We keep getting asked for cells where two robots weld and handle long frames, and a fixed robot can't reach the far end. I'd like a covered robot floor track, a seventh axis with two carriages on one line. Each carries 1,000 kg. The robots bolt down with eight M24 on an 800 mm circle, 7.5 degrees either side of the diagonals, with 20 mm locating holes on the diagonals. In an emergency stop a robot can put 25 kN m of tipping on its foot. Each also brings two 18 mm power cables, a 10 mm data cable and a 12 mm air hose, which have to travel with it.

With the other robot parked, each needs 4.5 m of working travel, at 1 m/s and 2 m/s², repeating within ±0.05 mm. The strip on the floor is 10.5 m by 1 m, and the robot's foot may stand 650 mm up at most. Floors are concrete and up to 15 mm out. Supply is 380 V three-phase, 8 kW rated for both axes together. There'll be spatter and grinding dust, and people will walk on the track during set-up, so allow 100 kg anywhere on its cover. If drive and brake both fail at full speed, a loaded carriage must still stop safely, at the end or against the other one. Lubrication has to look after itself, and a dead drive must come out with the robot left in place.

We'd sell about 100 a year, as a mid-priced product: sound, not fancy. Keep the whole thing under 4 tonnes, with nothing over 6 m long to ship. We're a normal machine builder, with sawing, sheet and plate cutting, folding, welding, milling, turning, grinding and painting, and we have suppliers for castings, forgings, gears, plastics, tube work and standard drive parts.

The designer's answer:

**What the carriage has to survive**

I start with the moving mass. I estimate 665 kg for a carriage with its drive, so 1,665 kg with the robot. The severe load is the emergency stop: 25 kN m on a foot whose pads stand 265 mm either side of centre. That is (25,000 / 0.265 + 9,810) / 4 = 26 kN on each of two pads, or about 36 kN on a single one when the robot tips over a corner.

**Covering a track that two carriages use**

Telescopic steel covers would need three stacks: one at each end and one between the carriages. With eight leaves each, a stack for 4.5 m closes to about 0.64 m. Three add 1.9 m to a track that needs about 8.8 m anyway, which makes 10.7 m, and nobody can stand safely on leaves that move. So the cover is fixed. Each carriage is a closed bridge: a deck over the cover, a side plate down each side, and a shelf that reaches back under the skirt to the guides.

The skirt ends 26 mm above the shelf, so the track stays open below it along both sides. The guide blocks have wipers against the dust that gets in.

The cover is 3 mm sheet with embossed treads, in six panels of 1,545 mm. Its supports stand in one row beside the left tube. A second row on the right is impossible, because the drive reaches inward from the right shelf and would hit it. The price is a long arm: 100 kg at the cover's right edge makes that edge give 3 to 4 mm.

That arm also sets the supports' foot plates, which are 20 mm thick. At 12 mm they would see about 190 MPa of 235 under the same load. A hard step down counts double, and at 380 MPa the plate would give and could throw a person. At 20 mm it sees 190 x (12 / 20)² = 68 MPa, or 137 doubled. Four M8 x 30 screws hold each plate in the rib's 8 mm wall. The load stands 506 mm outside the plate's right edge and the two far screws 36 mm inside it, so each is pulled with 981 x 506 / (2 x 36) = 6.9 kN, or 13.8 doubled. Their thread in S235 yields at about 24 kN. The wall lies clamped under the plate and is held by the rib's side 8 mm away. Over a strip 24 mm wide it sees 13,800 x 8 / 2 / (24 x 8² / 6) = 216 MPa of 235, less what the tube beside it takes.

**Beam and guides**

Each side of the beam is a 160 x 80 x 8 tube at 26.8 kg/m. A pair of 160 mm H-beams at 42.6 kg/m would add about 290 kg over the length, and open sections twist far more easily. The worst place is the end. With the carriage on its buffers, the outer block stands 365 mm beyond the first foot. At 29 kN that is 10.6 kN m, or about 82 MPa in the tube.

The beam ships as two welded sections of 4,635 mm, doweled and bolted at faced splice plates. Rails and rack bridge that joint. Sixteen feet have jack screws that level 20 mm up or down.

Two size 45 profile rails stand 500 mm apart, over the tubes' outer walls. Each carriage has six long flanged blocks, the outer ones 740 mm apart. I estimate 29 kN and 1.1 kN m of roll on the worst block, against 136 and 2.6 static, or 64% together. Only the right rail lies against a shoulder. The left one is set parallel to it from the carriage, so the two don't fight. The seats are flat bar, welded on, roughed, then ground at one setting for each section.

**Drive under the cover**

A ball screw loses at once. A 63 mm screw held over 5 m whirls at roughly 600 rpm, and 1 m/s at 40 mm lead needs 1,500. I use a hardened helical rack along the right tube's inner face and an 18-tooth, module 4 pinion that travels 240 mm a turn.

The motor is 130 mm square and 330 mm long. Beside an 880 mm deck it would take the width to 1,010 mm. Standing upright above the pinion it would push the robot's foot to about 690 mm, even with no room for a reducer. So it lies lengthwise under the cover, on a right-angle 10:1 planetary reducer with its shaft down.

A 4 kW motor gives 12.7 N m rated and 38 peak. Thrust is torque x 10 x 0.92 / 0.0382 m, so 3.06 kN rated and 9.15 kN peak. At 2 m/s² the carriage asks about 4.2 kN, rotor and friction included. On heating, it may accelerate or brake for about (3.06 / 4.2)² = 53% of the time. Endless short hops without a pause are out. Peak torque at the reducer is 350 N m of its 800. The pinion's tangential and separating forces add up to 9.8 kN, and the output bearings carry 13. The helical teeth add 3.2 kN of axial thrust at the same time, which the reducer's supplier has to confirm.

The reducer hangs in a welded cradle, clamped to the shelf by four M16 screws in slots. A draw screw sets 0.04 mm backlash with the robot on the deck. The slots also let the pinion back 10 mm. Module 4 teeth overlap by 8, so a braked carriage can then be pushed. With the next cover panel and support off, the drive, carried from below, is meant to slide out along its seat while robot and deck stay on.

**Stopping without power**

At 1.2 m/s a loaded carriage brings 0.5 x 1,665 x 1.2² = 1.2 kJ, and about 1.43 kJ with the rotor. At each end two 460 J buffers on the end plate meet the deck's edge and striker. At the same moment two 800 J buffers on the shelves meet the beam's end flange. Together they take 2.5 kJ. Between the carriages four 800 J buffers take 3.2 kJ, against 2.86 kJ head-on.

Before that, an overtravel switch trips 200 mm ahead of the end buffers. Ultrasonic sensors trip 790 mm before the carriages meet.

**Cables and oil**

Each carriage has seven lines: the robot's four, motor power, encoder and signals. They add up to 86 mm and lie in a steel energy chain 100 mm wide inside. At 135 mm bend radius its upper run passes 14 mm under the cover's arms, and its end bracket 9 mm. Cables enter through bushes in the left tube. An electric pump on each deck feeds a distributor. Copper lines and hoses lead from there to the blocks and a felt pinion on the rack.

**Making it at 100 a year**

That volume doesn't pay for casting patterns of this size, so the structure is cut plate and sawn section, welded, and machined only where something mates. S355 goes into the carriage's bridge, the buffer brackets and the beam's ends, S235 into most of the rest. The deck's robot pads are faced together after welding. Then the deck lies on them while its side seats are milled. Sheet parts are folded. Guides, racks, gears, motors, chains and buffers are bought.

**Order of assembly**

The sections are joined and levelled, then take rails, racks and chain troughs. Blocks go on from the ends, then the carriage sides, drives and cables. The panels must slide in between the side plates, so the deck is a bolted piece and goes on after them. It is doweled to the drive side. The guide side has 12 mm holes for M10 screws and is tightened last, after a run along the rails. End plates close the track before any powered run.

**Check against the brief**

- Payload and tipping: met by calculation, with 64% on the worst block and at most 36,000 x 155 / (190 x 25² / 6) = 282 MPa of 345 in a strip of deck as wide as a pad. The deck is the soft spot. It may sag about 3 mm in an emergency stop, with under 7 mm to the cover's screw heads.
- Travel: met. There are 6,330 mm between buffers. Less 250 at each end for the home switches and 790 for the sensors, 5,040 mm remain.
- Speed and acceleration: met, 1.2 m/s, and 4.2 of 9.15 kN, within the duty limit above.
- Repeatability: to be tested. Backlash of 0.04 plus 3 arcmin at the pinion gives 0.073 mm lost motion, or ±0.037, where the mesh is set. The rest of the rack has to prove it.
- Strip: met, 9,350 x 880 mm.
- Robot's foot: met, with eight M24 threads and four 20 mm holes at the given places, 553 mm up.
- Floor: met, 20 mm either way. The anchors are set on site and have to be chosen for the concrete there.
- Supply: met for the motors' rating, 2 x 4 = 8 kW at 380 V. If both accelerate at 1 m/s they need 8.4 kW plus losses, so the amplifiers' input has to be worked out. Their amplifiers and controls stand in a separate cabinet, which isn't part of this design.
- Dust and spatter: to be tested. The cover keeps off what falls from above, but the sides are open under the skirts and the rack has no wiper. Brushes beside the pinion must be added first.
- Walking load: met at the supports for a person who stands or walks, with 108 MPa of 235 in the ribs' wall, or about 108 x 515 / 355 = 157 at a panel's free end. A hard step at the right edge isn't shown to hold: the supports' foot plates see 137 MPa of 225, but the wall under them 216, and more at a panel's free end. The wall needs a backing plate under the screws, and the sheet between supports has to be worked out, before a jump is tested. The edge is springy.
- Failed drive and brake: not met. The rated energy is enough, with only 12% in hand between carriages. But two buffers at their full 31 kN slow a carriage at 62 / 1.665 = 37 m/s², which may tip the robot beyond 25 kN m and throw it over. The deck and striker also cover only 45 mm of the end buffers' 70 mm height. Before release, hydraulic dampers must replace the foam at the ends and between the carriages: braking evenly over 60 mm, they slow a carriage at only 1.2² / (2 x 0.06) = 12 m/s². Their size has to be worked out from the robot's centre of gravity and the height of the deck's edge; they cost more, and may take some of the 540 mm of travel in hand. The stop is then to be tested. The model doesn't have the dampers yet: it still shows the foam buffers.
- Lubrication: every block and the rack are fed from a 1.5 l tank; dose and refill interval have to be worked out.
- Drive removal: not shown. Robot and deck stay, but the drive's 60 kg hang about 80 mm inside the shelf's edge, and its plugs sit 0.5 m in from the deck's outer end. It needs a carrier and a way to the plugs, which aren't in the model yet.
- Mass: the drawn pieces add up to about 3.6 t, 2.26 for the track and 0.67 for each carriage, without cables. Still inside 4; to be weighed.
- Shipping length: met, 4,635 mm.
- Robot's cables and air: met for room, all four ride in the chain. The bend is only 7.5 times the power cables' diameter, so the buyer must give their permitted bend, and their life is to be tested. So is the chain's camber under the arms, which must stay below 14 mm.
- Price: not costed.

design.py (build123d, millimetres) builds the pieces and their assembly, and ends with product, the parts list, where each made piece names the folder of its shop programs. Its other words: bodies: what moves as one, the first standing still; joins: how the copies of a body hold; joints: a tree, each at 0 in the pose drawn; stops: copies that meet at the end of a range; couples: gears, screws, belts and cables; cables: drawn only; order: each copy with the way it comes from, and how far; show: about six seconds of the product at work; stands: false if it is held, hung or bolted down; mounted: what a wall, door or bench holds; carries: the load of its use; yearly: how many are made in a year; spec: the ratings, loads, sizes and flows of such a product; drives: what moves each axis; tools: tool points with their payload. Part 1 of 3:

FILE: design.py
"""Covered robot floor track (seventh axis) with two rack-driven carriages.

x runs across the track, y along it from the outer face of the near end plate, z up from the floor.
"""

import math

from build123d import *
from build123d.topology import SkipClean


# ---------------------------------------------------------------- standard sizes
PITCH = {3: 0.5, 4: 0.7, 5: 0.8, 6: 1, 8: 1.25, 10: 1.5, 12: 1.75, 16: 2, 20: 2.5, 24: 3}  # ISO 261
CLEAR = {3: 3.4, 4: 4.5, 5: 5.5, 6: 6.6, 8: 9, 10: 11, 12: 13.5, 16: 17.5, 20: 22}  # ISO 273, medium
CAP_HEAD = {3: 5.5, 4: 7, 5: 8.5, 6: 10, 8: 13, 10: 16, 12: 18, 16: 24, 20: 30}  # ISO 4762
CAP_KEY = {3: 2.5, 4: 3, 5: 4, 6: 5, 8: 6, 10: 8, 12: 10, 16: 14, 20: 17}
HEXAGON = {10: (16, 6.4, 8.4), 12: (18, 7.5, 10.8), 16: (24, 10, 14.8), 24: (36, 15, 21.5)}  # across flats, ISO 4017 head, ISO 4032 nut
WASHER = {12: (13, 24, 2.5), 16: (17, 30, 3)}  # ISO 7089
LOCK_WASHER = {6: (6.1, 9.9, 1.6), 12: (12.2, 18, 2.5), 20: (20.2, 30.6, 4.5)}  # DIN 7980
THICK_WASHER = (17, 40, 6)  # DIN 7349, M16
DOWEL, DOWEL_L, DOWEL_OVER = 10, 40, 0.01  # m6
LEAD_IN = 0.5
FACING = 2  # milled off a seat after welding
CAP_SCREWS = {  # ISO 4762: thread, length
    "Earth screw": (6, 10), "Splice screw": (16, 45), "Chain screw": (6, 16), "Cam screw": (6, 12), "Inlet screw": (5, 12),
    "Support screw": (8, 30), "End screw": (20, 40), "Rail screw": (12, 35), "Rack screw": (8, 40), "Block screw": (12, 30),
    "Draw block screw": (10, 45), "Reducer screw": (10, 30), "Motor screw": (8, 25), "Outlet screw": (5, 12), "Deck screw": (10, 30),
    "Tow screw": (8, 20), "Driver screw": (6, 12), "Box screw": (5, 16), "Accessory screw": (10, 20), "Bracket screw": (12, 35),
    "Holder screw": (6, 16), "Stand screw": (6, 16), "Pump screw": (6, 20), "Manifold screw": (5, 25), "Clip screw": (4, 10),
    "Lead clip screw": (4, 10),
}
JACK_L = 120
HEX_SCREWS = {"Jack screw": (24, JACK_L), "Pinion bolt": (12, 30), "Cradle screw": (16, 55), "Draw screw": (10, 60)}  # ISO 4017

# ---------------------------------------------------------------- track
END_T = 15
BAY = 515
PANEL_L = 3 * BAY
SECTION_L = 3 * PANEL_L
MIDDLE = END_T + SECTION_L
LENGTH = 2 * MIDDLE

# Feet
FLOOR_W, FLOOR_L, FLOOR_T, FLOOR_R = 240, 450, 20, 15
FLOOR_X = 280
ANCHOR_OUTER, ANCHOR_SINK = (370, 195), 36  # for M20 chemical anchors
ANCHOR_INNER = (298, 150)  # beside beam and foot, so that the floor is drilled with the track in place
ANCHORS = [(x - FLOOR_X, s * y) for x, y in (ANCHOR_OUTER, ANCHOR_INNER) for s in (-1, 1)]
FOOT_W, FOOT_L, FOOT_T, FOOT_R = 160, 250, 25, 4
FOOT_Z = 55
FOOT_FIRST, FOOT_PITCH = 750, 1135
FOOT_YS = [FOOT_FIRST + k * FOOT_PITCH for k in range(4)]
GUSSET_W, GUSSET_H, GUSSET_T = 76, 80, 15
JACK_X = 290
HOLD_Y, HOLD_D, STUD_L, STUD_Z = 65, 22, 120, 2  # M16 studs, class 8.8; each foot levels 20 up or down, and shifts 3 each way

# Beam
TUBE_X, TUBE_W, TUBE_H, TUBE_WALL, TUBE_R = 210, 80, 160, 8, 16  # EN 10219
TUBE_Z = FOOT_Z + FOOT_T
TUBE_MID, TUBE_TOP = TUBE_Z + TUBE_H / 2, TUBE_Z + TUBE_H
BEAM_IN, BEAM_OUT = TUBE_X - TUBE_W / 2, TUBE_X + TUBE_W / 2
END_Z = 60
FLANGE_H, FLANGE_T, FLANGE_WINDOW = 370, 25, (260, 120, 30)  # solid above the tubes, where the buffers bend it
TUBE_Y = END_T + FLANGE_T
CHEEK_W, CHEEK_T, CHEEK_KNEE, CHEEK_NECK = 90, 25, 170, 230
CHEEK_HOLES = [(25, 83), (25, 193)]  # M16, for transport brackets
BRACE_W, BRACE_H, BRACE_T, BRACE_Z, BRACE_TIP = 70, 290, 25, 130, 10  # beside each tube, it takes the buffers' moment into the inner wall
RIB_W, RIB_H, RIB_WALL, RIB_TOP = 120, 40, 8, 120
SCREW_ROW = 80
RIB_YS = [END_T + 2 * SCREW_ROW, *(END_T + k * BAY for k in range(1, 9)), MIDDLE - 2 * SCREW_ROW]

# Each section ends in a welded, faced flange; the two are doweled and screwed together
SPLICE_T = 25 - FACING
TUBE_L = MIDDLE - SPLICE_T - TUBE_Y
SPLICE_HALF = [(222, 35), (258, 85), (258, 165), (294, 195), (294, TUBE_TOP), (BEAM_IN, TUBE_TOP), (BEAM_IN, 150)]
SPLICE_SCREWS = [(150, 58), (205, 58), (148, 131), (272, 215)]  # clear on the right and tapped on the left, so that one flange suits both sections
SPLICE_TAPS = [(-x, z) for x, z in SPLICE_SCREWS]
SPLICE_DOWEL, SPLICE_DOWELS = 16, [(-90, 58), (90, 58)]
SPLICE_VENT, SPLICE_VENTS = 20, [(-TUBE_X, TUBE_MID), (TUBE_X, TUBE_MID)]

# End plate and buffers
END_W, STEM_W, NOTCH_W, END_R = 800, 2 * (BEAM_OUT + CHEEK_T), 300, 8
END_TOP, NOTCH_Z, WING_Z = 565, 517, 273
END_BOLTS = [(x, 166 + k * 115) for x in (-195, 195) for k in range(3)]
END_BUFFERS = [(x, 533) for x in (-270, 270)]
END_SMALL_HOLES = [(x, z) for x in (-370, 370) for z in (407, 437)]
BUFFER_L, CARRIAGE_BUFFER_L, BUFFER_R, BUFFER_DISC, BUFFER_STUD = 70, 80, 14, 3, 40  # each as wide as it is long

# Profile rails and long flanged blocks, size 45
RAIL_X = BEAM_OUT
RAIL_W, RAIL_H, RAIL_WAIST, RAIL_PITCH, RAIL_HOLE, RAIL_SINK = 45, 38, 33, 105, 14, (20, 17)
LONG_RAIL, SHORT_RAIL = 30 * RAIL_PITCH, 24 * RAIL_PITCH
RAIL_Y = MIDDLE - LONG_RAIL - SHORT_RAIL / 2
BLOCK_W, BLOCK_BODY, BLOCK_H, BLOCK_GAP, BLOCK_FLANGE = 120, 86, 60, 9.5, 22
BLOCK_L, BLOCK_STEEL, BLOCK_GRID, BLOCK_PORT = 171.2, 128.8, (100, 80), 75

# Seats. Only the right rail lies against a shoulder; the left one is set parallel to it from the carriage
SEAT_W, SEAT_T, SEAT_IN, SEAT_STOCK, SEAT_TAP_DEPTH = 70, 30, 40, 5, 20
# A gantry mill would cut whole strips. These lengths are roughed on the mill, then all of a section are ground at one setting
SEAT_COUNT, SEAT_GRIND = 3, 0.3
SEAT_L = round(MIDDLE - RAIL_Y) // SEAT_COUNT
SEAT_YS = [RAIL_Y + (k + 0.5) * SEAT_L for k in range(SEAT_COUNT)]
RAIL_Z = TUBE_TOP + SEAT_T - SEAT_STOCK

# Helical rack and pinion, module 4, 240 mm a turn
MODULE, TEETH, TURN_TRAVEL, BACKLASH = 4, 18, 240, 0.04  # the backlash is set last, with the robot on the deck
TOOTH_PITCH = TURN_TRAVEL / TEETH
PITCH_R = TURN_TRAVEL / math.tau
HELIX = math.acos(math.pi * MODULE / TOOTH_PITCH)
PRESSURE = math.atan(math.tan(math.radians(20)) / math.cos(HELIX))
RACK_L, RACK_SIDE, RACK_HOLE_PITCH, RACK_HOLE_IN, RACK_SINK = 2000, 39, 125, 12, (15, 9)
SHORT_RACK, RACK_BACK, RACK_Z = RACK_L // 2, 157, 173
RACK_RUN = [SHORT_RACK, RACK_L, RACK_L, RACK_L, SHORT_RACK]  # the middle one bridges the splice
RACK_Y = MIDDLE - sum(RACK_RUN) / 2
RACK_STARTS = [RACK_Y + sum(RACK_RUN[:k]) for k in range(len(RACK_RUN))]
RACK_SEAT_W, RACK_SEAT_T, RACK_SEAT_L, RACK_SEAT_COUNT, RACK_TAP_DEPTH = 40, 25, SHORT_RACK, 4, 16
PINION_X = RACK_BACK - (RACK_SIDE - MODULE) - PITCH_R
MESH_Z = RACK_Z + RACK_SIDE / 2
PINION_FACE, PINION_L, PINION_HUB = 41, 58, 60
PINION_Z = MESH_Z - PINION_FACE / 2
SPLINE_D, SPLINE_MODULE, SPLINE_TEETH, SPLINE_GRIP = 40, 2, 18, 0.005  # DIN 5480 W40 x 2 x 18, tight on each flank; its flanks are drawn straight
CAP_D, CAP_T = 52, 6
FELT_FACE, FELT_AWAY, FELT_AXLE = 30, 120, 12

# Cover and its supports
COVER_W, COVER_TOP, COVER_T, COVER_BEVEL, SKIRT_Z = 768, 495, 3, 26, 378
COVER_SCREW_X = 195
COVER_HOLES = [(x, (k - 1) * BAY + y) for k in range(3) for y in (SCREW_ROW - BAY / 2, BAY / 2 - SCREW_ROW) for x in (-COVER_SCREW_X, COVER_SCREW_X)]
TREAD_L, TREAD_W, TREAD_H, TREAD_BLEND = 20, 4, 1, 0.6  # the tread is embossed, not rolled in
TREAD_ALONG, TREAD_ACROSS, TREAD_ROWS, TREAD_ON_SKIRT = BAY / 10, 50, 14, 42
POST_X, POST_D, POST_W, POST_WALL = -145, 40, 60, 4  # beside the left tube, so that chain and motor share a lane
BASE_W, BASE_T, BASE_GRID, VENT = 46, 20, (26, 88), 12
ARM_L, ARM_H = 600, 30  # tube as wide as the post
TABLE_W, TABLE_T, TABLE_ACCESS = 200, 6, 16  # the plate on the arm
ARM_Z = COVER_TOP - COVER_T - TABLE_T - ARM_H
POST_L = ARM_Z - RIB_TOP - BASE_T

# ---------------------------------------------------------------- carriage; y counts from the deck's outer edge
DECK_W, DECK_L, DECK_T, DECK_TOP, DECK_CORNER = 880, 1340, 25, 530, 8
DECK_SEAT_X, DECK_HOLE, DECK_SINK = 345, 12, (18, 10.5)  # wide holes, in which the guide side finds its place
DECK_Z = DECK_TOP - DECK_T + FACING  # the milled seats under its edges
ROBOT_Y, OPENING = 555, 250
PAD_W, PAD_T, PAD_AT, PAD_R = 190, 25, 265, 8
PAD_H = PAD_T - FACING  # all four are milled to one plane on the welded deck
ROBOT_CIRCLE, ROBOT_SPREAD, ROBOT_PIN = 800, 7.5, 20  # robot base: 8 x M24 on PCD 800
STRIKER_W, STRIKER_L, STRIKER_T = 595, 145, 20
SIDE_T, SIDE_Z, SIDE_NOSE, SIDE_RAKE = 40, 280, 65, 85
SIDE_H = DECK_Z - SIDE_Z
SIDE_NOSE_EDGE = [(0, SIDE_H), (0, SIDE_H - SIDE_NOSE), (SIDE_RAKE, 0)]
SIDE_IN = DECK_W / 2 - SIDE_T
SIDE_X = SIDE_IN + SIDE_T / 2
LUG_YS = (122, 515, 685, 1200)
LUG_W, LUG_L, LUG_T, LUG_SCREW_Y, LUG_TAP_DEPTH = 30, 120, 15, 40, 22  # the lug deepens at 45 degrees to its root, along the cover's bevel
LUG_X = SIDE_IN - LUG_W / 2
SIDE_SCREW_YS = [y + k * 58 for y in LUG_YS for k in (-1, 0, 1)]
DOWEL_YS, DOWEL_DEPTH, SIDE_TAP_DEPTH = (25, DECK_L - 25), 18, 24  # only the drive side is doweled
DECK_SCREWS = [(s * x, y) for s in (-1, 1) for x, y in [*((SIDE_X, y) for y in SIDE_SCREW_YS), *((LUG_X, y + k * LUG_SCREW_Y) for y in LUG_YS for k in (-1, 1))]]
DECK_DOWELS = [(s * SIDE_X, y) for s in (-1, 1) for y in DOWEL_YS]
ACCESSORY_SCREWS = [(-337, 60), (-337, 115), (-337, 170), (-385, 38), (-385, 122)]  # for the bracket of the robot's own cables, which come with the robot

# Shelves, which reach under the skirts to the blocks
SHELF_IN, SHELF_L, SHELF_T, SHELF_SINK, SHOULDER = 187, 1230, 30, (20, 15), 3
SHELF_Y = DECK_L / 2
SHELF_DRAINS = [(380, y) for y in (-480, -50, 200, 480)]  # they let oil off, and hold the shelf on the mill's table
SHELF_Z = RAIL_Z + BLOCK_H - SHOULDER
SHELF_TOP = SHELF_Z + SHELF_T
BLOCK_YS = (-370, 0, 370)
BLOCK_SCREWS = [(RAIL_X + i * BLOCK_GRID[0] / 2, y + k * BLOCK_GRID[1] / 2) for y in BLOCK_YS for i in (-1, 1) for k in (-1, 1)]
OIL_PORT_YS = (BLOCK_YS[0] + BLOCK_PORT, -BLOCK_PORT, BLOCK_YS[2] - BLOCK_PORT)

# A buffer on the outer end of each shelf meets the beam's end flange as the striker meets the end plate's buffers
STOP_W, STOP_T, STOP_Z = 90, 20, 375
STOP_X, STOP_Y = SHELF_IN + STOP_W / 2, SHELF_Y - SHELF_L / 2 - STOP_T

# Right-angle planetary reducer, size 140, and servo motor, flange 130
RATIO, MOTOR_RPM, MOTOR_RATED, MOTOR_PEAK, EFFICIENCY = 10, 3000, 12.7, 38, 0.92
PINION_Y = 1100
REDUCER_D, REDUCER_FLANGE, REDUCER_CORNER, REDUCER_NECK = 140, 12, 40, 100
REDUCER_PILOT, REDUCER_PILOT_L, REDUCER_CIRCLE, REDUCER_AXIS, REDUCER_REACH = 100, 12, 165, 125, 150
OUTPUT_L, OUTPUT_NECK, JOURNAL_D = 56, 16, 50
CARRIER_D, CARRIER_Z, CARRIER_L = 100, 20, 30
REDUCER_Z = PINION_Z + PINION_L + OUTPUT_NECK
MOTOR_FACE = Plane((0, -REDUCER_REACH, REDUCER_AXIS), x_dir=(1, 0, 0), z_dir=(0, -1, 0))
MOTOR_KEY = (8, 7, 40, 4)  # DIN 6885 A: wide, high, long, deep in the shaft
MOTOR_W, MOTOR_FLANGE, MOTOR_CORNER, MOTOR_PILOT, MOTOR_CIRCLE = 130, 12, 42, 110, 145
STATOR_L, BRAKE_L, ENCODER_L, MOTOR_SHAFT, MOTOR_SHAFT_L, ROTOR_D, HUB_D = 210, 70, 50, 28, 60, 70, 54
MOTOR_Z, MOTOR_BACK = REDUCER_Z + REDUCER_AXIS, PINION_Y - REDUCER_REACH - STATOR_L - BRAKE_L - ENCODER_L
POWER_X, POWER_PLUG, POWER_PLUG_L = 62, 40, 75  # M40 x 1.5 power connector
ENCODER_X, ENCODER_PLUG, ENCODER_PLUG_L = 115, 23, 50  # M23 x 1 signal connector
SOCKET_FLANGE, SOCKET_REACH, SOCKET_THREAD = 4, 16, 10

# Drive cradle; its seats on the shelf and for the reducer are milled after welding
CRADLE_IN, CRADLE_EDGE, CRADLE_L, CRADLE_T = 13, BEAM_IN - 5, 280, 25
CRADLE_Z = REDUCER_Z + FACING - CRADLE_T
REDUCER_SEAT, REDUCER_SEAT_R = (72, 75), 17  # from the axis toward the web, and to either side
WEB_X, WEB_T, WEB_L = 158, 25, 220
CRADLE_SEAT_X, CRADLE_OUT, CRADLE_FLANGE_T = 185, 290, 30
SHELF_SEAT, SHELF_SEAT_R = (298, PINION_Y - 125 - SHELF_Y), 26  # its corner; it runs out at the shelf's inner end
CRADLE_FLANGE_Z = SHELF_TOP - 2 * FACING
WEB_H = CRADLE_FLANGE_Z - CRADLE_Z - CRADLE_T
CRADLE_RIB_W, CRADLE_RIB_T, CRADLE_RIB_Y = 140, 20, 90
# The slots set the mesh, and let the pinion 10 back out of the rack, so that a braked carriage can be pushed
CRADLE_SCREWS, CRADLE_SLOT, SLOT_SHIFT = [(x, y) for x in (212, 262) for y in (-65, 65)], (30, 18), 4
CRADLE_SLOTS = [(x + SLOT_SHIFT, y) for x, y in CRADLE_SCREWS]
DRAW_W, DRAW_L, DRAW_GAP, DRAW_SCREW_Y, DRAW_TAP_DEPTH = 25, 120, 14, 40, 30
DRAW_X, DRAW_Z = CRADLE_OUT + DRAW_GAP + DRAW_W / 2, SHELF_TOP + DRAW_W / 2
FELT_SHOULDER, FELT_NIPPLE = CRADLE_Z - MESH_Z, 12

# Steel energy chain; its upper run spans 3.3 m at the most
CHAIN_X, CHAIN_W, CHAIN_IN, CHAIN_H, CHAIN_R, CHAIN_BEND = -53, 124, 100, 50, 135, 6
CHAIN_PITCH = 2 * CHAIN_R * math.sin(math.pi / 2 / CHAIN_BEND)
CHAIN_RUNS = ((40, 8), (36, 12))  # links of the lower and the upper run, carriage A and B
CHAIN_END, CHAIN_SCREW_X, CHAIN_WALL, DRIVER_WALL, DRIVER_SCREW_Y = 56, 22, 4, 8, 18
CHAIN_CABLES = (18, 18, 12, 10, 12, 8, 8)  # from the left: the robot's two power cables, air and data; the motor's power, its encoder, signals
CHAIN_GAP = (CHAIN_IN - sum(CHAIN_CABLES)) / (len(CHAIN_CABLES) + 1)
LANES = [CHAIN_X - CHAIN_IN / 2 + (k + 1) * CHAIN_GAP + sum(CHAIN_CABLES[:k]) + d / 2 for k, d in enumerate(CHAIN_CABLES)]
TROUGH_W, TROUGH_H, TROUGH_T, TROUGH_L, TROUGH_Y = 133, 25, 2, 4 * BAY, 115
TROUGH_HOLE_YS = [y - TROUGH_Y - TROUGH_L / 2 for y in RIB_YS[1:5]]
CHAIN_Z = RIB_TOP + TROUGH_T + CHAIN_H / 2
UPPER_Z = CHAIN_Z + 2 * CHAIN_R
CHAIN_RIB_Y = RIB_YS[7]
DRIVER_H = CHAIN_H / 2 + 1 + CHAIN_WALL
TOW_Y, TOW_W, TOW_T, TOW_H, TOW_FOOT, TOW_SCREW_XS = 242, 60, 6, 80, 290, (230, 270)
TOW_X = CHAIN_X + CHAIN_W / 2 + DRIVER_WALL

# How far each deck stands from its own end of the track
PARKED = [round(CHAIN_RIB_Y - CHAIN_END / 2 - (lower - upper) * CHAIN_PITCH - TOW_Y) for lower, upper in CHAIN_RUNS]

# Switches and wiring
SWITCH_X, SWITCH_YS, SWITCH_D, SWITCH_L, SWITCH_GAP = 322, (80, 130), 18, 70, 5
SENSOR_NUT = (SWITCH_D, 24, 4)
CAM_Y, CAM_L, CAM_W, CAM_T, CAM_TOP, CAM_SCREW_Y = 265, 300, 90, 4, 297, 100
CAM_STEP = (TUBE_TOP - 8, 52)  # it steps out under the seat and rises beside the blocks
BOX_X, BOX_Y, BOX_W, BOX_L, BOX_H = 330, 760, 80, 110, 57
BOX_SCREWS = [(0, -BOX_L / 2 - 8), (0, BOX_L / 2 + 8)]
GLAND_L, GLAND_Z, GLAND_X = 18, 35, 22
ENTRY_Y, ENTRY_GAP, ENTRY_D, BUSH_BORE, BUSH_BARB = 4400, 50, 25, 22, 0.5
BEAM_EARTH_Y, SHELF_EARTH = ENTRY_Y - 120, (235, 880)
EARTH_GLAND = (-BOX_W / 2 - 10, 35, 20)
INLET_L, INLET_W, INLET_H, INLET_FLANGE, INLET_GRID = 110, 56, 45, 4, (126, 36)

# The robot's cables and air run from a connector on the beam, through the chain, to one under the drive shelf
HARNESS_Y, HARNESS_PITCH, HARNESS_L, HARNESS_GRID = 3830, 34, 160, (176, 36)
HARNESS_ROW = [(k - 1.5) * HARNESS_PITCH for k in range(4)]
EXIT_X, EXIT_Y, EXIT_SLOT = 358, 485, (140, 38)

# Ring terminal 6 mm2, M6, for the earth points
EARTH_HOLE = 6.4  # hole in the palm
EARTH_B = 10  # palm width
EARTH_T = 1.7  # palm thickness
EARTH_L = 23  # length overall
EARTH_TUBE = 5.5  # tube diameter
EARTH_INNER = 3.8  # tube bore
EARTH_BARREL = 8  # tube length for the crimp
EARTH_REACH = EARTH_L - EARTH_B / 2

# Fittings on the deck
BRACKET_X, BRACKET_W, BRACKET_L, BRACKET_H, BRACKET_T, BRACKET_CORNER = 210, 105, 130, 107, 15, 8
BRACKET_FACE, BRACKET_BUFFER_Z = 1320, 64  # each buffer gives 60 before the decks meet
BRACKET_SCREWS = [(x, y) for x in (-20, 20) for y in (-110, -45)]
BRACKET_RIB_W, BRACKET_RIB_H, BRACKET_RIB_T = 85, 78, 10
SENSOR_X, SENSOR_Y, SENSOR_Z, SENSOR_L = -55, 1330, 55, 65
HOLDER_W, HOLDER_TAB, HOLDER_D, HOLDER_H, HOLDER_T = 130, 70, 40, 78, 4
HOLDER_SCREWS = [(-22, -26), (74, -26)]
PUMP_X, PUMP_Y, PUMP_Z = 357, 1268, 575
TANK_W, TANK_D, TANK_H, TANK_WALL = 128, 110, 140, 3
LID_W, LID_T, HEAD_W, HEAD_H, STEP_H = 140, 14, 112, 130, 55
STAND_X, STAND_W, STAND_H, STAND_T, STAND_R = 330, 80, 250, 8, 12
STAND_SCREWS = [(x, y) for x in (-25, 25) for y in (-25, 25)]
PUMP_SCREWS, PUMP_TAP_DEPTH = [(x, 225) for x in (-5, 27)], 15
PUMP_BACK = TANK_D / 2 + 3
HEAD_Z = TANK_H + LID_T
HEAD_X = (TANK_W - HEAD_W) / 2 + 2
HEAD_FRONT = 5 - TANK_D / 2
PUMP_OUTLET = (-LID_W / 2 - 14, HEAD_FRONT + 15, HEAD_Z + 35)
PUMP_TAPS = [(STAND_X - PUMP_X + x, z + DECK_TOP - PUMP_Z) for x, z in PUMP_SCREWS]
PUMP_GLAND = (44, PUMP_BACK + 8, HEAD_Z + 30)
PUMP_KNOBS = [(-48, HEAD_Z + 30), (-28, HEAD_Z + 78)]
DROP_X, DROP_D, DROP_YS = 394, 20, (262, 1118)
DECK_DROPS = [(s * DROP_X, y) for s in (-1, 1) for y in DROP_YS]
LEAD_Y, LEAD_D, LEAD_GAP = 1290, 4, 6
DECK_GLAND, DECK_GLAND_PITCH, DECK_GLAND_THREAD, DECK_GLAND_H = 16, 1.5, 8, 20
DECK_GLANDS = [(s * DROP_X, LEAD_Y) for s in (-1, 1)]
MANIFOLD_X, MANIFOLD_Y, MANIFOLD_L, MANIFOLD_W, MANIFOLD_H = 210, 1105, 120, 20, 16
MANIFOLD_SCREW_X, OUTLET_XS, OUTLET_REACH, OUTLET_GRIP = 52, (-33, -11, 11, 33), 40, 4
OIL_D, OIL_WALL, OIL_R, OIL_H, OIL_SHORT = 4, 0.5, 10, 6, 38
OIL_EDGE_X, UNION_D, UNION_L, UNION_GRIP = 402, 9, 26, 10  # each line ends on the deck in a union, from which a hose goes down
OIL_LANES, OIL_DETOUR = (1020, 1028), (-155, 560)
METER_H, METER_REACH = 12, 16
CLIP_REACH, CLIP_T = 10, 3
OIL_CLIPS = [(0, OIL_LANES[0], -90), (-280, OIL_LANES[1], 90), (-280, OIL_DETOUR[1], 90), (330, OIL_LANES[0], -90), (330, OIL_LANES[1], 90), (OIL_EDGE_X, 600, 180)]
# Clips (y, z, the side of the screw) keep hoses and leads on the side plates and off the cover's skirt
HOSE_CLIPS = [(y, 430, 1) for y in DROP_YS]
LEAD_CLIPS = [(LEAD_Y + s * LEAD_GAP / 2, 430 + 15 * s, s) for s in (-1, 1)]
SIDE_CLIP_HOLES, CLIP_TAP_DEPTH = [(y + s * CLIP_REACH, z - SIDE_Z) for y, z, s in HOSE_CLIPS + LEAD_CLIPS], 12


def grid(across, along, x=0, y=0):
    """The four corners of a hole pattern about (x, y)."""
    return [(x + i * across / 2, y + k * along / 2) for i in (-1, 1) for k in (-1, 1)]


def polar(radius, angle, x=0, y=0):
    return x + radius * math.cos(math.radians(angle)), y + radius * math.sin(math.radians(angle))


def on_shelf(spots):
    """Points of the carriage, about the shelf's middle."""
    return [(x, y - SHELF_Y) for x, y in spots]


def oil_route(outlet, lane, side, drop, *detour):
    """Corners of an oil line: from its outlet across the deck, and along its edge to short of a drop."""
    x, edge = MANIFOLD_X + OUTLET_XS[outlet], side * OIL_EDGE_X
    flat = [(x, MANIFOLD_Y - OUTLET_REACH + OUTLET_GRIP), (x, OIL_LANES[lane])]
    if detour:
        flat += [(detour[0], OIL_LANES[lane]), detour]
    flat += [(edge, flat[-1][1]), (edge, DROP_YS[drop] + (OIL_SHORT, -OIL_SHORT)[drop])]
    return [(*p, OIL_H) for p in flat]


# Hole patterns that several pieces share
DIAGONALS = (45, 135, 225, 315)
PAD_BOLTS = [polar(ROBOT_CIRCLE / 2, 45 + k * ROBOT_SPREAD, -PAD_AT, -PAD_AT) for k in (-1, 1)]
PAD_PIN = polar(ROBOT_CIRCLE / 2, 45, -PAD_AT, -PAD_AT)
ROBOT_PINS = [polar(ROBOT_CIRCLE / 2, a, 0, ROBOT_Y) for a in DIAGONALS]
REDUCER_SCREWS = [polar(REDUCER_CIRCLE / 2, a) for a in DIAGONALS]
MOTOR_SCREWS = [polar(MOTOR_CIRCLE / 2, a) for a in DIAGONALS]
FELT_HOLES = [(0, -FELT_AWAY), (0, FELT_AWAY)]
CLIP_SCREWS = [polar(CLIP_REACH, a, x, y) for x, y, a in OIL_CLIPS]
RIB_TAPS = {8: grid(*BASE_GRID, POST_X), 6: [(CHAIN_X + s * CHAIN_SCREW_X, 0) for s in (-1, 1)]}
DECK_TAPS = {
    24: [polar(ROBOT_CIRCLE / 2, a + k * ROBOT_SPREAD, 0, ROBOT_Y) for a in DIAGONALS for k in (-1, 1)],
    12: [(s * BRACKET_X + x, BRACKET_FACE + y) for s in (-1, 1) for x, y in BRACKET_SCREWS],
    10: ACCESSORY_SCREWS,
    6: [*((s * STAND_X + x, PUMP_Y + y) for s in (-1, 1) for x, y in STAND_SCREWS), *((SENSOR_X + x, SENSOR_Y + y) for x, y in HOLDER_SCREWS)],
    5: [(MANIFOLD_X + s * MANIFOLD_SCREW_X, MANIFOLD_Y) for s in (-1, 1)],
    4: CLIP_SCREWS,
}
SHELF_TAPS = {6: [(RAIL_X, y) for y in OIL_PORT_YS]}
OUTLET_SCREWS = grid(*HARNESS_GRID[::-1], EXIT_X, EXIT_Y)
DRIVE_SHELF_TAPS = {
    SWITCH_D: on_shelf([(SWITCH_X, y) for y in SWITCH_YS]),
    16: on_shelf([(x, PINION_Y + y) for x, y in CRADLE_SCREWS]),
    10: on_shelf([(DRAW_X, PINION_Y + s * DRAW_SCREW_Y) for s in (-1, 1)]),
    8: on_shelf([(x, TOW_Y) for x in TOW_SCREW_XS]),
    6: on_shelf([SHELF_EARTH]),
    5: on_shelf([*((BOX_X + x, BOX_Y + y) for x, y in BOX_SCREWS), *OUTLET_SCREWS]),
}
TUBE_CAM_HOLES = [(CAM_Y - TUBE_Y + s * CAM_SCREW_Y, 0) for s in (-1, 1)]
TUBE_ENTRIES = [(y - TUBE_Y, 0) for y in (ENTRY_Y - ENTRY_GAP / 2, ENTRY_Y + ENTRY_GAP / 2, *(HARNESS_Y + y for y in HARNESS_ROW))]
TUBE_EARTH = (BEAM_EARTH_Y - TUBE_Y, 0)
TUBE_INLET_HOLES = grid(*INLET_GRID, ENTRY_Y - TUBE_Y) + grid(*HARNESS_GRID, HARNESS_Y - TUBE_Y)
SEAT_HOLES = [(0, (k + 0.5) * RAIL_PITCH - SEAT_L / 2) for k in range(SEAT_L // RAIL_PITCH)]
RACK_HOLES = {length: [(-RACK_HOLE_IN, (k + 0.5) * RACK_HOLE_PITCH - length / 2) for k in range(length // RACK_HOLE_PITCH)] for length in (RACK_L, SHORT_RACK)}

# Oil lines, in the deck's frame with z = 0 on its top
INNER_LEFT_ROUTE = oil_route(0, 1, -1, 1)
OUTER_LEFT_ROUTE = oil_route(1, 0, -1, 0, *OIL_DETOUR)
OUTER_RIGHT_ROUTE = oil_route(2, 0, 1, 0)
INNER_RIGHT_ROUTE = oil_route(3, 1, 1, 1)
OIL_ROUTES = (INNER_LEFT_ROUTE, OUTER_LEFT_ROUTE, OUTER_RIGHT_ROUTE, INNER_RIGHT_ROUTE)

# Middle lines (y, z) of the folded pieces; the inside radius is one thickness unless it is named
SKIRT_MID = (COVER_W - COVER_T) / 2
SKIRT_LOW = SKIRT_Z - COVER_TOP + COVER_T
COVER_HALF = [(SKIRT_MID - COVER_BEVEL, COVER_T / 2), (SKIRT_MID, COVER_T / 2 - COVER_BEVEL), (SKIRT_MID, SKIRT_LOW)]
COVER_FOLD = [*((-y, z) for y, z in reversed(COVER_HALF)), *COVER_HALF]
TROUGH_FOLD = [(s * (TROUGH_W - TROUGH_T) / 2, z) for s, z in ((-1, TROUGH_H), (-1, TROUGH_T / 2), (1, TROUGH_T / 2), (1, TROUGH_H))]
CAM_FOLD = [(z - TUBE_MID, out) for z, out in ((TUBE_MID - 15, CAM_T / 2), (CAM_STEP[0], CAM_T / 2), CAM_STEP, (CAM_TOP - CAM_T / 2, CAM_STEP[1]), (CAM_TOP - CAM_T / 2, CAM_W))]
TOW_FOLD = [(TOW_X + TOW_T / 2, TOW_H), (TOW_X + TOW_T / 2, TOW_T / 2), (TOW_FOOT, TOW_T / 2)]
HOLDER_FOLD = [(-HOLDER_D, HOLDER_T / 2), (HOLDER_T / 2, HOLDER_T / 2), (HOLDER_T / 2, HOLDER_H)]
STAND_FOLD = [(-PUMP_BACK, STAND_T / 2), (PUMP_BACK + STAND_T / 2, STAND_T / 2), (PUMP_BACK + STAND_T / 2, STAND_H)]

ON_BASE = (Align.CENTER, Align.CENTER, Align.MIN)
HANGING = (Align.CENTER, Align.CENTER, Align.MAX)


# ---------------------------------------------------------------- shared features
def folded_section(middle, thickness, radius=None):
    """The section of a folded sheet, across X."""
    with BuildSketch(Plane.YZ) as section:
        with BuildLine():
            FilletPolyline(*middle, radius=(radius or thickness) + thickness / 2)
        trace(line_width=thickness)
    return section.sketch


def gusset(width, height, thickness, land=6):
    """A corner plate with blunt tips and its square corner at the origin."""
    with BuildPart() as part:
        with BuildSketch():
            Polygon((0, 0), (width, 0), (width, land), (land, height), (0, height), align=None)
        extrude(amount=thickness)
    return part.part


def tread_spots(staggered):
    """Middles of the cover's treads that lean one way, clear of the screw heads."""
    count, rows = round(PANEL_L / TREAD_ALONG) - staggered, TREAD_ROWS - staggered
    spots = [((i - (count - 1) / 2) * TREAD_ALONG, (k - (rows - 1) / 2) * TREAD_ACROSS) for k in range(rows) for i in range(count)]
    return [p for p in spots if all(math.dist(p, (y, x)) > TREAD_L for x, y in COVER_HOLES)]


def skirt_tread_xs():
    count = round(PANEL_L / TREAD_ALONG)
    return [(i - (count - 1) / 2) * TREAD_ALONG for i in range(count)]


def tread():
    """One raised tread; its walls slope straight from crown to sheet."""
    foot = 2 * (TREAD_H + TREAD_BLEND)
    with BuildPart() as part:
        with BuildSketch():
            Rectangle(TREAD_L + foot, TREAD_W + foot)
        extrude(amount=TREAD_H, taper=math.degrees(math.atan2(TREAD_H + 2 * TREAD_BLEND, TREAD_H)))
    return part.part


def helical_wheel(face):
    """Involute teeth about z = 0, where one of them points along +X."""
    base, root, tip = PITCH_R * math.cos(PRESSURE), PITCH_R - 1.25 * MODULE, PITCH_R + MODULE

    def half_tooth(radius):
        roll = math.acos(base / max(radius, base))
        return math.degrees((TOOTH_PITCH / 2 - BACKLASH) / 2 / PITCH_R + math.tan(PRESSURE) - PRESSURE - math.tan(roll) + roll)

    radii = [base + (tip - base) * (k / 5) ** 1.5 for k in range(6)]
    twist, step = math.degrees(face * math.tan(HELIX) / PITCH_R), 360 / TEETH
    with BuildSketch(Plane.XY.offset(-face / 2)) as outline:
        with BuildLine():
            for k in range(TEETH):
                at = k * step - twist / 2
                rising, falling = ([polar(r, at + s * half_tooth(r)) for r in radii] for s in (-1, 1))
                Line(polar(root, at - half_tooth(root)), rising[0])
                Spline(*rising)
                ThreePointArc(rising[-1], polar(tip, at), falling[-1])
                Spline(*reversed(falling))
                Polyline(falling[0], polar(root, at + half_tooth(root)), polar(root, at + step - half_tooth(root)))
        make_face()
    return Solid.extrude_linear_with_rotation(outline.sketch.face(), (0, 0, -face / 2), (0, 0, face), twist)


def key_floor(key, shaft, z):
    """The floor of a keyseat in a shaft along Z, on its +X side."""
    return Plane((shaft / 2 - key[3], 0, z), x_dir=(0, 0, 1), z_dir=(1, 0, 0))


def keyseat(key, shaft, z):
    wide, high, long, _ = key
    with BuildPart() as part:
        with BuildSketch(key_floor(key, shaft, z)):
            SlotOverall(long, wide)
        extrude(amount=high)
    return part.part


def spline_section(root, tip, play):
    """The teeth of the reducer's shaft, or with play the room for them in the pinion."""
    pitch_r, step = SPLINE_MODULE * SPLINE_TEETH / 2, 360 / SPLINE_TEETH

    def half_tooth(radius):
        thick = math.pi * SPLINE_MODULE / 4 + (SPLINE_D / 2 - 0.55 * SPLINE_MODULE - radius) * math.tan(math.radians(30))
        return math.degrees((thick + play) / pitch_r)

    with BuildSketch() as section:
        Polygon(*(polar(r, k * step + s * half_tooth(r)) for k in range(SPLINE_TEETH) for r, s in ((root, -1), (tip, -1), (tip, 1), (root, 1))), align=None)
    return section.sketch


def rail_section(play):
    w, n, h = RAIL_W / 2 + play, RAIL_WAIST / 2 + play, RAIL_H
    half = [(w - 1, 0), (w, 1), (w, 0.45 * h), (n, 0.58 * h), (n, 0.68 * h), (w, 0.8 * h), (w, 0.95 * h + play), (w - 0.05 * h, h + play)]
    with BuildSketch(Plane.XZ) as section:
        Polygon(*half, *((-x, z) for x, z in reversed(half)), align=None)
    return section.sketch


# ---------------------------------------------------------------- beam
def beam_tube(side, size, spots):
    """A tube from y = 0 to the splice, with tapped holes in its outer wall."""
    with BuildPart() as part:
        with BuildSketch(Plane.XZ):
            RectangleRounded(TUBE_W, TUBE_H, TUBE_R)
            RectangleRounded(TUBE_W - 2 * TUBE_WALL, TUBE_H - 2 * TUBE_WALL, TUBE_R - TUBE_WALL, mode=Mode.SUBTRACT)
        extrude(amount=-TUBE_L)
        with BuildSketch(Plane.YZ), Locations(*spots):
            Circle(size / 2)
        extrude(amount=side * TUBE_W, mode=Mode.SUBTRACT)
    return part.part


def make_left_tube():
    with BuildPart() as part:
        add(beam_tube(-1, 5, TUBE_INLET_HOLES))
        with Locations(Plane.YZ), Locations(*TUBE_ENTRIES):
            Hole(ENTRY_D / 2)
        with Locations(Plane.YZ.offset(TUBE_W / 2)), Locations(TUBE_EARTH):
            Hole(6 / 2, 2 * TUBE_WALL)
    return part.part


def make_right_tube():
    return beam_tube(1, 6, TUBE_CAM_HOLES)


def make_cross_rib():
    with BuildPart() as part:
        with BuildSketch(Plane.YZ):
            Rectangle(RIB_W, RIB_H, align=(Align.CENTER, Align.MAX))
            with Locations((0, -RIB_WALL)):
                Rectangle(RIB_W - 2 * RIB_WALL, RIB_H, align=(Align.CENTER, Align.MAX), mode=Mode.SUBTRACT)
        extrude(amount=BEAM_IN, both=True)
        for size, spots in RIB_TAPS.items():
            with Locations(*spots):
                Hole(size / 2)
    return part.part


def make_plain_seat():
    """The rail stands on its origin; +X is outward."""
    with BuildPart() as part:
        with Locations((-SEAT_IN, 0)):
            Box(SEAT_W, SEAT_L, SEAT_T - SEAT_STOCK, align=(Align.MIN, Align.CENTER, Align.MAX))
        with Locations(*SEAT_HOLES):
            Hole(12 / 2, SEAT_TAP_DEPTH)
    return part.part


def make_rail_seat():
    with BuildPart() as part:
        add(make_plain_seat())
        with Locations((RAIL_W / 2, 0)):
            Box(SEAT_W - SEAT_IN - RAIL_W / 2, SEAT_L, SEAT_STOCK, align=(Align.MIN, Align.CENTER, Align.MIN))
    return part.part


def make_rack_seat():
    with BuildPart() as part:
        with Locations((BEAM_IN - RACK_BACK, 0, SEAT_STOCK)):
            Box(RACK_SEAT_W, RACK_SEAT_L, RACK_SEAT_T, align=(Align.MAX, Align.CENTER, Align.MAX))
        Box(RACK_SEAT_W, RACK_SEAT_L, SEAT_STOCK, align=(Align.MAX, Align.CENTER, Align.MIN), mode=Mode.SUBTRACT)
        with Locations(*RACK_HOLES[RACK_SEAT_L]):
            Hole(8 / 2, RACK_TAP_DEPTH)
    return part.part


def make_end_flange():
    with BuildPart() as part:
        with BuildSketch():
            with Locations((0, END_Z + FLANGE_H / 2)):
                Rectangle(2 * BEAM_OUT, FLANGE_H)
            with Locations((0, TUBE_MID)):
                RectangleRounded(*FLANGE_WINDOW, mode=Mode.SUBTRACT)
        extrude(amount=FLANGE_T)
        with Locations(*END_BOLTS):
            Hole(20 / 2)
    return part.part


def make_end_cheek():
    with BuildPart() as part:
        with BuildSketch():
            Polygon((0, 0), (CHEEK_W, 0), (CHEEK_W, CHEEK_KNEE), (FLANGE_T, CHEEK_NECK), (FLANGE_T, FLANGE_H), (0, FLANGE_H), align=None)
        extrude(amount=CHEEK_T)
        with Locations(*CHEEK_HOLES):
            Hole(16 / 2)
    return part.part


def make_end_brace():
    with BuildPart() as part:
        with BuildSketch():
            Polygon((0, 0), (BRACE_W, 0), (BRACE_W, TUBE_TOP - BRACE_Z), (BRACE_TIP, BRACE_H), (0, BRACE_H), align=None)
        extrude(amount=BRACE_T)
    return part.part


def make_foot_plate():
    with BuildPart() as part:
        with BuildSketch(), Locations((BEAM_OUT - JACK_X, 0)):
            RectangleRounded(FOOT_W, FOOT_L, FOOT_R)
        extrude(amount=FOOT_T)
        Hole(24 / 2)
        with Locations((0, -HOLD_Y), (0, HOLD_Y)):
            Hole(HOLD_D / 2)
    return part.part


def make_foot_gusset():
    return gusset(GUSSET_W, GUSSET_H, GUSSET_T)


def make_floor_plate():
    with BuildPart() as part:
        with BuildSketch():
            RectangleRounded(FLOOR_W, FLOOR_L, FLOOR_R)
        extrude(amount=FLOOR_T)
        with Locations((0, 0, FLOOR_T)), Locations(*ANCHORS):
            CounterSinkHole(CLEAR[20] / 2, ANCHOR_SINK / 2, counter_sink_angle=90)
        with Locations((JACK_X - FLOOR_X, -HOLD_Y), (JACK_X - FLOOR_X, HOLD_Y)):
            Hole(16 / 2)
    return part.part


def make_splice_plate():
    """Its faced side lies on z = 0."""
    with BuildPart() as part:
        with BuildSketch():
            Polygon(*SPLICE_HALF, *((-x, z) for x, z in reversed(SPLICE_HALF)), align=None)
        extrude(amount=SPLICE_T)
        for size, spots in ((CLEAR[16], SPLICE_SCREWS), (16, SPLICE_TAPS), (SPLICE_DOWEL, SPLICE_DOWELS), (SPLICE_VENT, SPLICE_VENTS)):
            with Locations(*spots):
                Hole(size / 2)
    return part.part


def make_end_plate():
    half = [(STEM_W / 2, END_Z), (STEM_W / 2, WING_Z), (END_W / 2, WING_Z), (END_W / 2, END_TOP), (NOTCH_W / 2, END_TOP), (NOTCH_W / 2, NOTCH_Z)]
    with BuildPart() as part:
        with BuildSketch() as outline:
            Polygon(*half, *((-x, z) for x, z in reversed(half)), align=None)
            fillet(outline.vertices(), END_R)
        extrude(amount=END_T)
        with Locations(*END_BOLTS):
            Hole(CLEAR[20] / 2)
        with Locations(*END_BUFFERS):
            Hole(CLEAR[12] / 2)
        with Locations(*END_SMALL_HOLES):
            Hole(CLEAR[6] / 2)
    return part.part


# ---------------------------------------------------------------- cover, trough, cam
def make_support_base():
    with BuildPart() as part:
        with BuildSketch():
            RectangleRounded(BASE_W, RIB_W, FOOT_R)
        extrude(amount=BASE_T)
        Hole(VENT / 2)
        with Locations(*grid(*BASE_GRID)):
            Hole(CLEAR[8] / 2)
    return part.part


def make_support_post():
    with BuildPart() as part:
        with BuildSketch():
            RectangleRounded(POST_D, POST_W, 2 * POST_WALL)
            RectangleRounded(POST_D - 2 * POST_WALL, POST_W - 2 * POST_WALL, POST_WALL, mode=Mode.SUBTRACT)
        extrude(amount=POST_L)
    return part.part


def make_support_arm():
    with BuildPart() as part:
        with BuildSketch(Plane.YZ):
            RectangleRounded(POST_W, ARM_H, 2 * POST_WALL)
            RectangleRounded(POST_W - 2 * POST_WALL, ARM_H - 2 * POST_WALL, POST_WALL, mode=Mode.SUBTRACT)
        extrude(amount=ARM_L / 2, both=True)
    return part.part


def make_support_plate():
    with BuildPart() as part:
        with BuildSketch():
            RectangleRounded(ARM_L, TABLE_W, END_R)
        extrude(amount=TABLE_T)
        with Locations(*grid(2 * COVER_SCREW_X, 2 * SCREW_ROW)):
            Hole(6 / 2)
        with Locations(*grid(*BASE_GRID, POST_X)):  # a long straight driver reaches the base's screws through these
            Hole(TABLE_ACCESS / 2)
    return part.part


def make_cover_panel():
    """Its length lies along X, the underside of its top on z = 0."""
    treads = [Pos(x, y) * Rot(0, 0, lean) for staggered, lean in ((0, 45), (1, -45)) for x, y in tread_spots(staggered)]
    treads += [Pos(x, s * (COVER_W / 2 - COVER_T), SKIRT_LOW + TREAD_ON_SKIRT) * Rot(-90 * s, 0, 0) * Rot(0, 0, 45) for s in (-1, 1) for x in skirt_tread_xs()]
    fields = [-PANEL_L / 2, *(x + TREAD_ALONG / 4 for x in skirt_tread_xs()[:-1]), PANEL_L / 2]
    section, form = folded_section(COVER_FOLD, COVER_T), tread()
    with BuildPart() as part, SkipClean():
        for start, end in zip(fields, fields[1:]):  # one field for each repeat of the tread
            extrude(Pos(start, 0) * section, end - start, dir=(1, 0, 0))
        with Locations(*((y, x) for x, y in COVER_HOLES)):
            Hole(CLEAR[6] / 2)
        with Locations(*(place * Pos(0, 0, COVER_T) for place in treads)):
            add(form)
        with Locations(*treads):
            add(form, mode=Mode.SUBTRACT)
    return part.part


def make_chain_trough():
    with BuildPart() as part:
        extrude(folded_section(TROUGH_FOLD, TROUGH_T), TROUGH_L / 2, both=True)
        with Locations(*((y, s * CHAIN_SCREW_X) for y in TROUGH_HOLE_YS for s in (-1, 1))):
            Hole(CLEAR[6] / 2)
    return part.part


def make_switch_cam():
    with BuildPart() as part:
        extrude(folded_section(CAM_FOLD, CAM_T), CAM_L / 2, both=True)
        with Locations((-CAM_SCREW_Y, 0), (CAM_SCREW_Y, 0)):
            Hole(CLEAR[6] / 2)
    return part.part


# ---------------------------------------------------------------- carriage
def make_right_side_plate():
    """Lies on its inner face, with its length along X."""
    with BuildPart() as part:
        with BuildSketch():
            Polygon(*SIDE_NOSE_EDGE, (DECK_L, 0), (DECK_L, SIDE_H), align=None)
        extrude(amount=SIDE_T)
        chamfer(part.faces().sort_by(Axis.Z)[-1].edges().filter_by(Axis.X, reverse=True), DECK_CORNER)
        with Locations(Plane((0, SIDE_H, SIDE_T / 2), x_dir=(1, 0, 0), z_dir=(0, 1, 0))):
            with Locations(*((y, 0) for y in SIDE_SCREW_YS)):
                Hole(10 / 2, SIDE_TAP_DEPTH)
            with Locations(*((y, 0) for y in DOWEL_YS)):
                Hole(DOWEL / 2, DOWEL_DEPTH + 2)
        with Locations(*SIDE_CLIP_HOLES):
            Cylinder(4 / 2, CLIP_TAP_DEPTH, align=ON_BASE, mode=Mode.SUBTRACT)
    return part.part


def make_left_side_plate():
    with BuildPart() as part:
        add(make_right_side_plate())
        mirror(about=Plane.XY, mode=Mode.REPLACE)
    return part.part


def make_deck_lug():
    with BuildPart() as part:
        with BuildSketch(Plane.XZ):
            Polygon((-LUG_W / 2, 0), (-LUG_W / 2, -LUG_T), (LUG_W / 2, -LUG_T - LUG_W), (LUG_W / 2, 0), align=None)
        extrude(amount=LUG_L / 2, both=True)
        with Locations((0, -LUG_SCREW_Y), (0, LUG_SCREW_Y)):
            Hole(10 / 2, LUG_TAP_DEPTH)
    return part.part


def make_guide_shelf():
    """x counts from the middle of the track; the blocks lie against the shoulder of their milled seat."""
    with BuildPart() as part:
        with BuildSketch() as outline:
            with Locations((SHELF_IN, 0)):
                Rectangle(SIDE_IN - SHELF_IN, SHELF_L, align=(Align.MIN, Align.CENTER))
            chamfer(outline.vertices().group_by(Axis.X)[-1], DECK_CORNER)
        extrude(amount=SHELF_T)
        with Locations((SHELF_IN, 0)):
            Box(RAIL_X + BLOCK_W / 2 - SHELF_IN, SHELF_L, SHOULDER, align=(Align.MIN, Align.CENTER, Align.MIN), mode=Mode.SUBTRACT)
        with Locations((0, 0, SHELF_T)), Locations(*BLOCK_SCREWS):
            CounterBoreHole(CLEAR[12] / 2, SHELF_SINK[0] / 2, SHELF_SINK[1])
        with Locations(*SHELF_TAPS[6]):
            Hole(6 / 2)
        with Locations(*SHELF_DRAINS):
            Hole(CLEAR[6] / 2)
    return part.part


def make_drive_shelf():
    with BuildPart() as part:
        add(make_guide_shelf())
        with BuildSketch(Plane.XY.offset(SHELF_T)), Locations(SHELF_SEAT):  # seat for the cradle
            RectangleRounded(SHELF_L, SHELF_L, SHELF_SEAT_R, align=(Align.MAX, Align.MIN))
        extrude(amount=-FACING, mode=Mode.SUBTRACT)
        with BuildSketch(), Locations(*on_shelf([(EXIT_X, EXIT_Y)])):
            SlotOverall(*EXIT_SLOT, rotation=90)
        extrude(amount=SHELF_T, mode=Mode.SUBTRACT)
        for size, spots in DRIVE_SHELF_TAPS.items():
            with Locations(*spots):
                Hole(size / 2)
    return part.part


def make_far_drive_shelf():
    with BuildPart() as part:
        add(make_drive_shelf())
        mirror(about=Plane.XZ, mode=Mode.REPLACE)
    return part.part


def make_stop_plate():
    with BuildPart() as part:
        with BuildSketch():
            RectangleRounded(STOP_W, STOP_W, FOOT_R)
        extrude(amount=STOP_T)
        Hole(CLEAR[12] / 2)
    return part.part


def make_deck():
    with BuildPart() as part:
        with BuildSketch() as outline:
            Rectangle(DECK_W, DECK_L, align=(Align.CENTER, Align.MIN))
            chamfer(outline.vertices(), DECK_CORNER)
            with Locations((0, ROBOT_Y)):
                Circle(OPENING / 2, mode=Mode.SUBTRACT)
        extrude(amount=DECK_T)
        with Locations(*((s * (DECK_SEAT_X + DECK_W / 2) / 2, DECK_L / 2) for s in (-1, 1))):
            Box(DECK_W / 2 - DECK_SEAT_X, DECK_L, FACING, align=ON_BASE, mode=Mode.SUBTRACT)
        with Locations((0, 0, DECK_T)), Locations(*DECK_SCREWS):
            CounterBoreHole(DECK_HOLE / 2, DECK_SINK[0] / 2, DECK_SINK[1])
        for size, spots in [*DECK_TAPS.items(), (DOWEL, DECK_DOWELS), (ROBOT_PIN, ROBOT_PINS), (DROP_D, DECK_DROPS), (DECK_GLAND, DECK_GLANDS)]:
            with Locations(*spots):
                Hole(size / 2)
    return part.part


def make_robot_pad():
    with BuildPart() as part:
        with BuildSketch():
            RectangleRounded(PAD_W, PAD_W, PAD_R)
        extrude(amount=PAD_H)
        with Locations(*PAD_BOLTS):
            Hole(24 / 2)
        with Locations(PAD_PIN):
            Hole(ROBOT_PIN / 2)
    return part.part


def make_striker():
    with BuildPart() as part:
        with BuildSketch():
            RectangleRounded(STRIKER_W, STRIKER_L, FOOT_R)
        extrude(amount=STRIKER_T)
    return part.part


def make_cradle_plate():
    """The reducer's axis is its origin; the bore is 100 H7 for the pilot."""
    with BuildPart() as part:
        with Locations((CRADLE_IN - PINION_X, 0)):
            Box(CRADLE_EDGE - CRADLE_IN, CRADLE_L, CRADLE_T, align=(Align.MIN, Align.CENTER, Align.MIN))
        with BuildSketch(Plane.XY.offset(CRADLE_T)), Locations((REDUCER_SEAT[0], 0)):
            RectangleRounded(CRADLE_L, 2 * REDUCER_SEAT[1], REDUCER_SEAT_R, align=(Align.MAX, Align.CENTER))
        extrude(amount=-FACING, mode=Mode.SUBTRACT)
        with Locations((0, 0, CRADLE_T - FACING)):
            CounterSinkHole(REDUCER_PILOT / 2, REDUCER_PILOT / 2 + LEAD_IN, counter_sink_angle=90)
        with Locations(*REDUCER_SCREWS, *FELT_HOLES):
            Hole(10 / 2)
    return part.part

def make_cradle_web():
    with BuildPart() as part:
        Box(WEB_L, WEB_H, WEB_T, align=(Align.CENTER, Align.MIN, Align.MIN))
    return part.part


def make_cradle_flange():
    with BuildPart() as part:
        with BuildSketch():
            with Locations((WEB_X, 0)):
                Rectangle(CRADLE_OUT - WEB_X, WEB_L, align=(Align.MIN, Align.CENTER))
            with Locations(*CRADLE_SLOTS):
                SlotOverall(*CRADLE_SLOT, mode=Mode.SUBTRACT)
        extrude(amount=CRADLE_FLANGE_T)
        with Locations((CRADLE_SEAT_X, 0)):
            Box(CRADLE_OUT - CRADLE_SEAT_X, WEB_L, FACING, align=(Align.MIN, Align.CENTER, Align.MIN), mode=Mode.SUBTRACT)
        with Locations(Plane.YZ.offset(CRADLE_OUT)), Locations((0, DRAW_Z - CRADLE_FLANGE_Z)):
            Hole(10 / 2, DRAW_TAP_DEPTH)
    return part.part


def make_cradle_rib():
    return gusset(CRADLE_RIB_W, WEB_H, CRADLE_RIB_T)


def make_draw_block():
    with BuildPart() as part:
        Box(DRAW_W, DRAW_L, DRAW_W, align=ON_BASE)
        with Locations((0, -DRAW_SCREW_Y), (0, DRAW_SCREW_Y)):
            Hole(CLEAR[10] / 2)
        with Locations(Plane.YZ), Locations((0, DRAW_W / 2)):
            Hole(CLEAR[10] / 2)
    return part.part


def make_pinion_cap():
    with BuildPart() as part:
        Cylinder(CAP_D / 2, CAP_T, align=ON_BASE)
        chamfer(part.edges().filter_by(GeomType.CIRCLE), LEAD_IN)
        Hole(CLEAR[12] / 2)
    return part.part


def make_tow_arm():
    with BuildPart() as part:
        extrude(folded_section(TOW_FOLD, TOW_T), TOW_W / 2, both=True)
        with Locations(*((0, x) for x in TOW_SCREW_XS)):
            Hole(CLEAR[8] / 2)
        with Locations(Plane.XZ), Locations(*((s * DRIVER_SCREW_Y, UPPER_Z - SHELF_TOP) for s in (-1, 1))):
            Hole(CLEAR[6] / 2)
    return part.part


def make_bracket_base():
    with BuildPart() as part:
        with BuildSketch() as outline:
            Rectangle(BRACKET_W, BRACKET_L, align=(Align.CENTER, Align.MAX))
            chamfer(outline.vertices().group_by(Axis.Y)[0], BRACKET_CORNER)
        extrude(amount=BRACKET_T)
        with Locations(*BRACKET_SCREWS):
            Hole(CLEAR[12] / 2)
    return part.part


def make_bracket_upright():
    with BuildPart() as part:
        with BuildSketch() as outline:
            Rectangle(BRACKET_W, BRACKET_H - BRACKET_T, align=(Align.CENTER, Align.MIN))
            chamfer(outline.vertices().group_by(Axis.Y)[-1], BRACKET_CORNER)
        extrude(amount=BRACKET_T)
        with Locations((0, BRACKET_BUFFER_Z - BRACKET_T)):
            Hole(CLEAR[12] / 2)
    return part.part


def make_bracket_rib():
    return gusset(BRACKET_RIB_W, BRACKET_RIB_H, BRACKET_RIB_T)


def make_sensor_holder():
    with BuildPart() as part:
        with Locations((-HOLDER_TAB / 2, 0)):
            add(extrude(folded_section(HOLDER_FOLD, HOLDER_T), HOLDER_W, dir=(1, 0, 0), mode=Mode.PRIVATE))
        with Locations((HOLDER_TAB / 2, -3 * HOLDER_T)):
            Box(HOLDER_W, HOLDER_D, HOLDER_H, align=Align.MIN, mode=Mode.SUBTRACT)
        with Locations(*HOLDER_SCREWS):
            Hole(CLEAR[6] / 2)
        with Locations(Plane.XZ), Locations((0, SENSOR_Z)):
            Hole(SWITCH_D / 2 + 0.25)
    return part.part


def make_pump_stand():
    with BuildPart() as part:
        extrude(folded_section(STAND_FOLD, STAND_T, STAND_R), STAND_W / 2, both=True)
        with Locations(*STAND_SCREWS):
            Hole(CLEAR[6] / 2)
        with Locations(Plane.XZ), Locations(*PUMP_SCREWS):
            Hole(CLEAR[6] / 2)
    return part.part


def oil_line(route):
    with BuildPart() as part:
        with BuildLine() as path:
            FilletPolyline(*route, radius=OIL_R)
        with BuildSketch(Plane(route[0], z_dir=(0, -1, 0))):
            Circle(OIL_D / 2)
            Circle(OIL_D / 2 - OIL_WALL, mode=Mode.SUBTRACT)
        sweep(path=path.wire())
    return part.part


def make_inner_left_oil_line():
    return oil_line(INNER_LEFT_ROUTE)


def make_outer_left_oil_line():
    return oil_line(OUTER_LEFT_ROUTE)


def make_outer_right_oil_line():
    return oil_line(OUTER_RIGHT_ROUTE)


def make_inner_right_oil_line():
    return oil_line(INNER_RIGHT_ROUTE)


# ---------------------------------------------------------------- bought guides and drive
def make_rail(length):
    """Its plastic hole caps are left off"""
    with BuildPart() as part:
        extrude(rail_section(0), length, dir=(0, 1, 0))
        with Locations((0, length / 2, RAIL_H)), GridLocations(1, RAIL_PITCH, 1, length // RAIL_PITCH):
            CounterBoreHole(RAIL_HOLE / 2, RAIL_SINK[0] / 2, RAIL_SINK[1], RAIL_H)
    return part.part
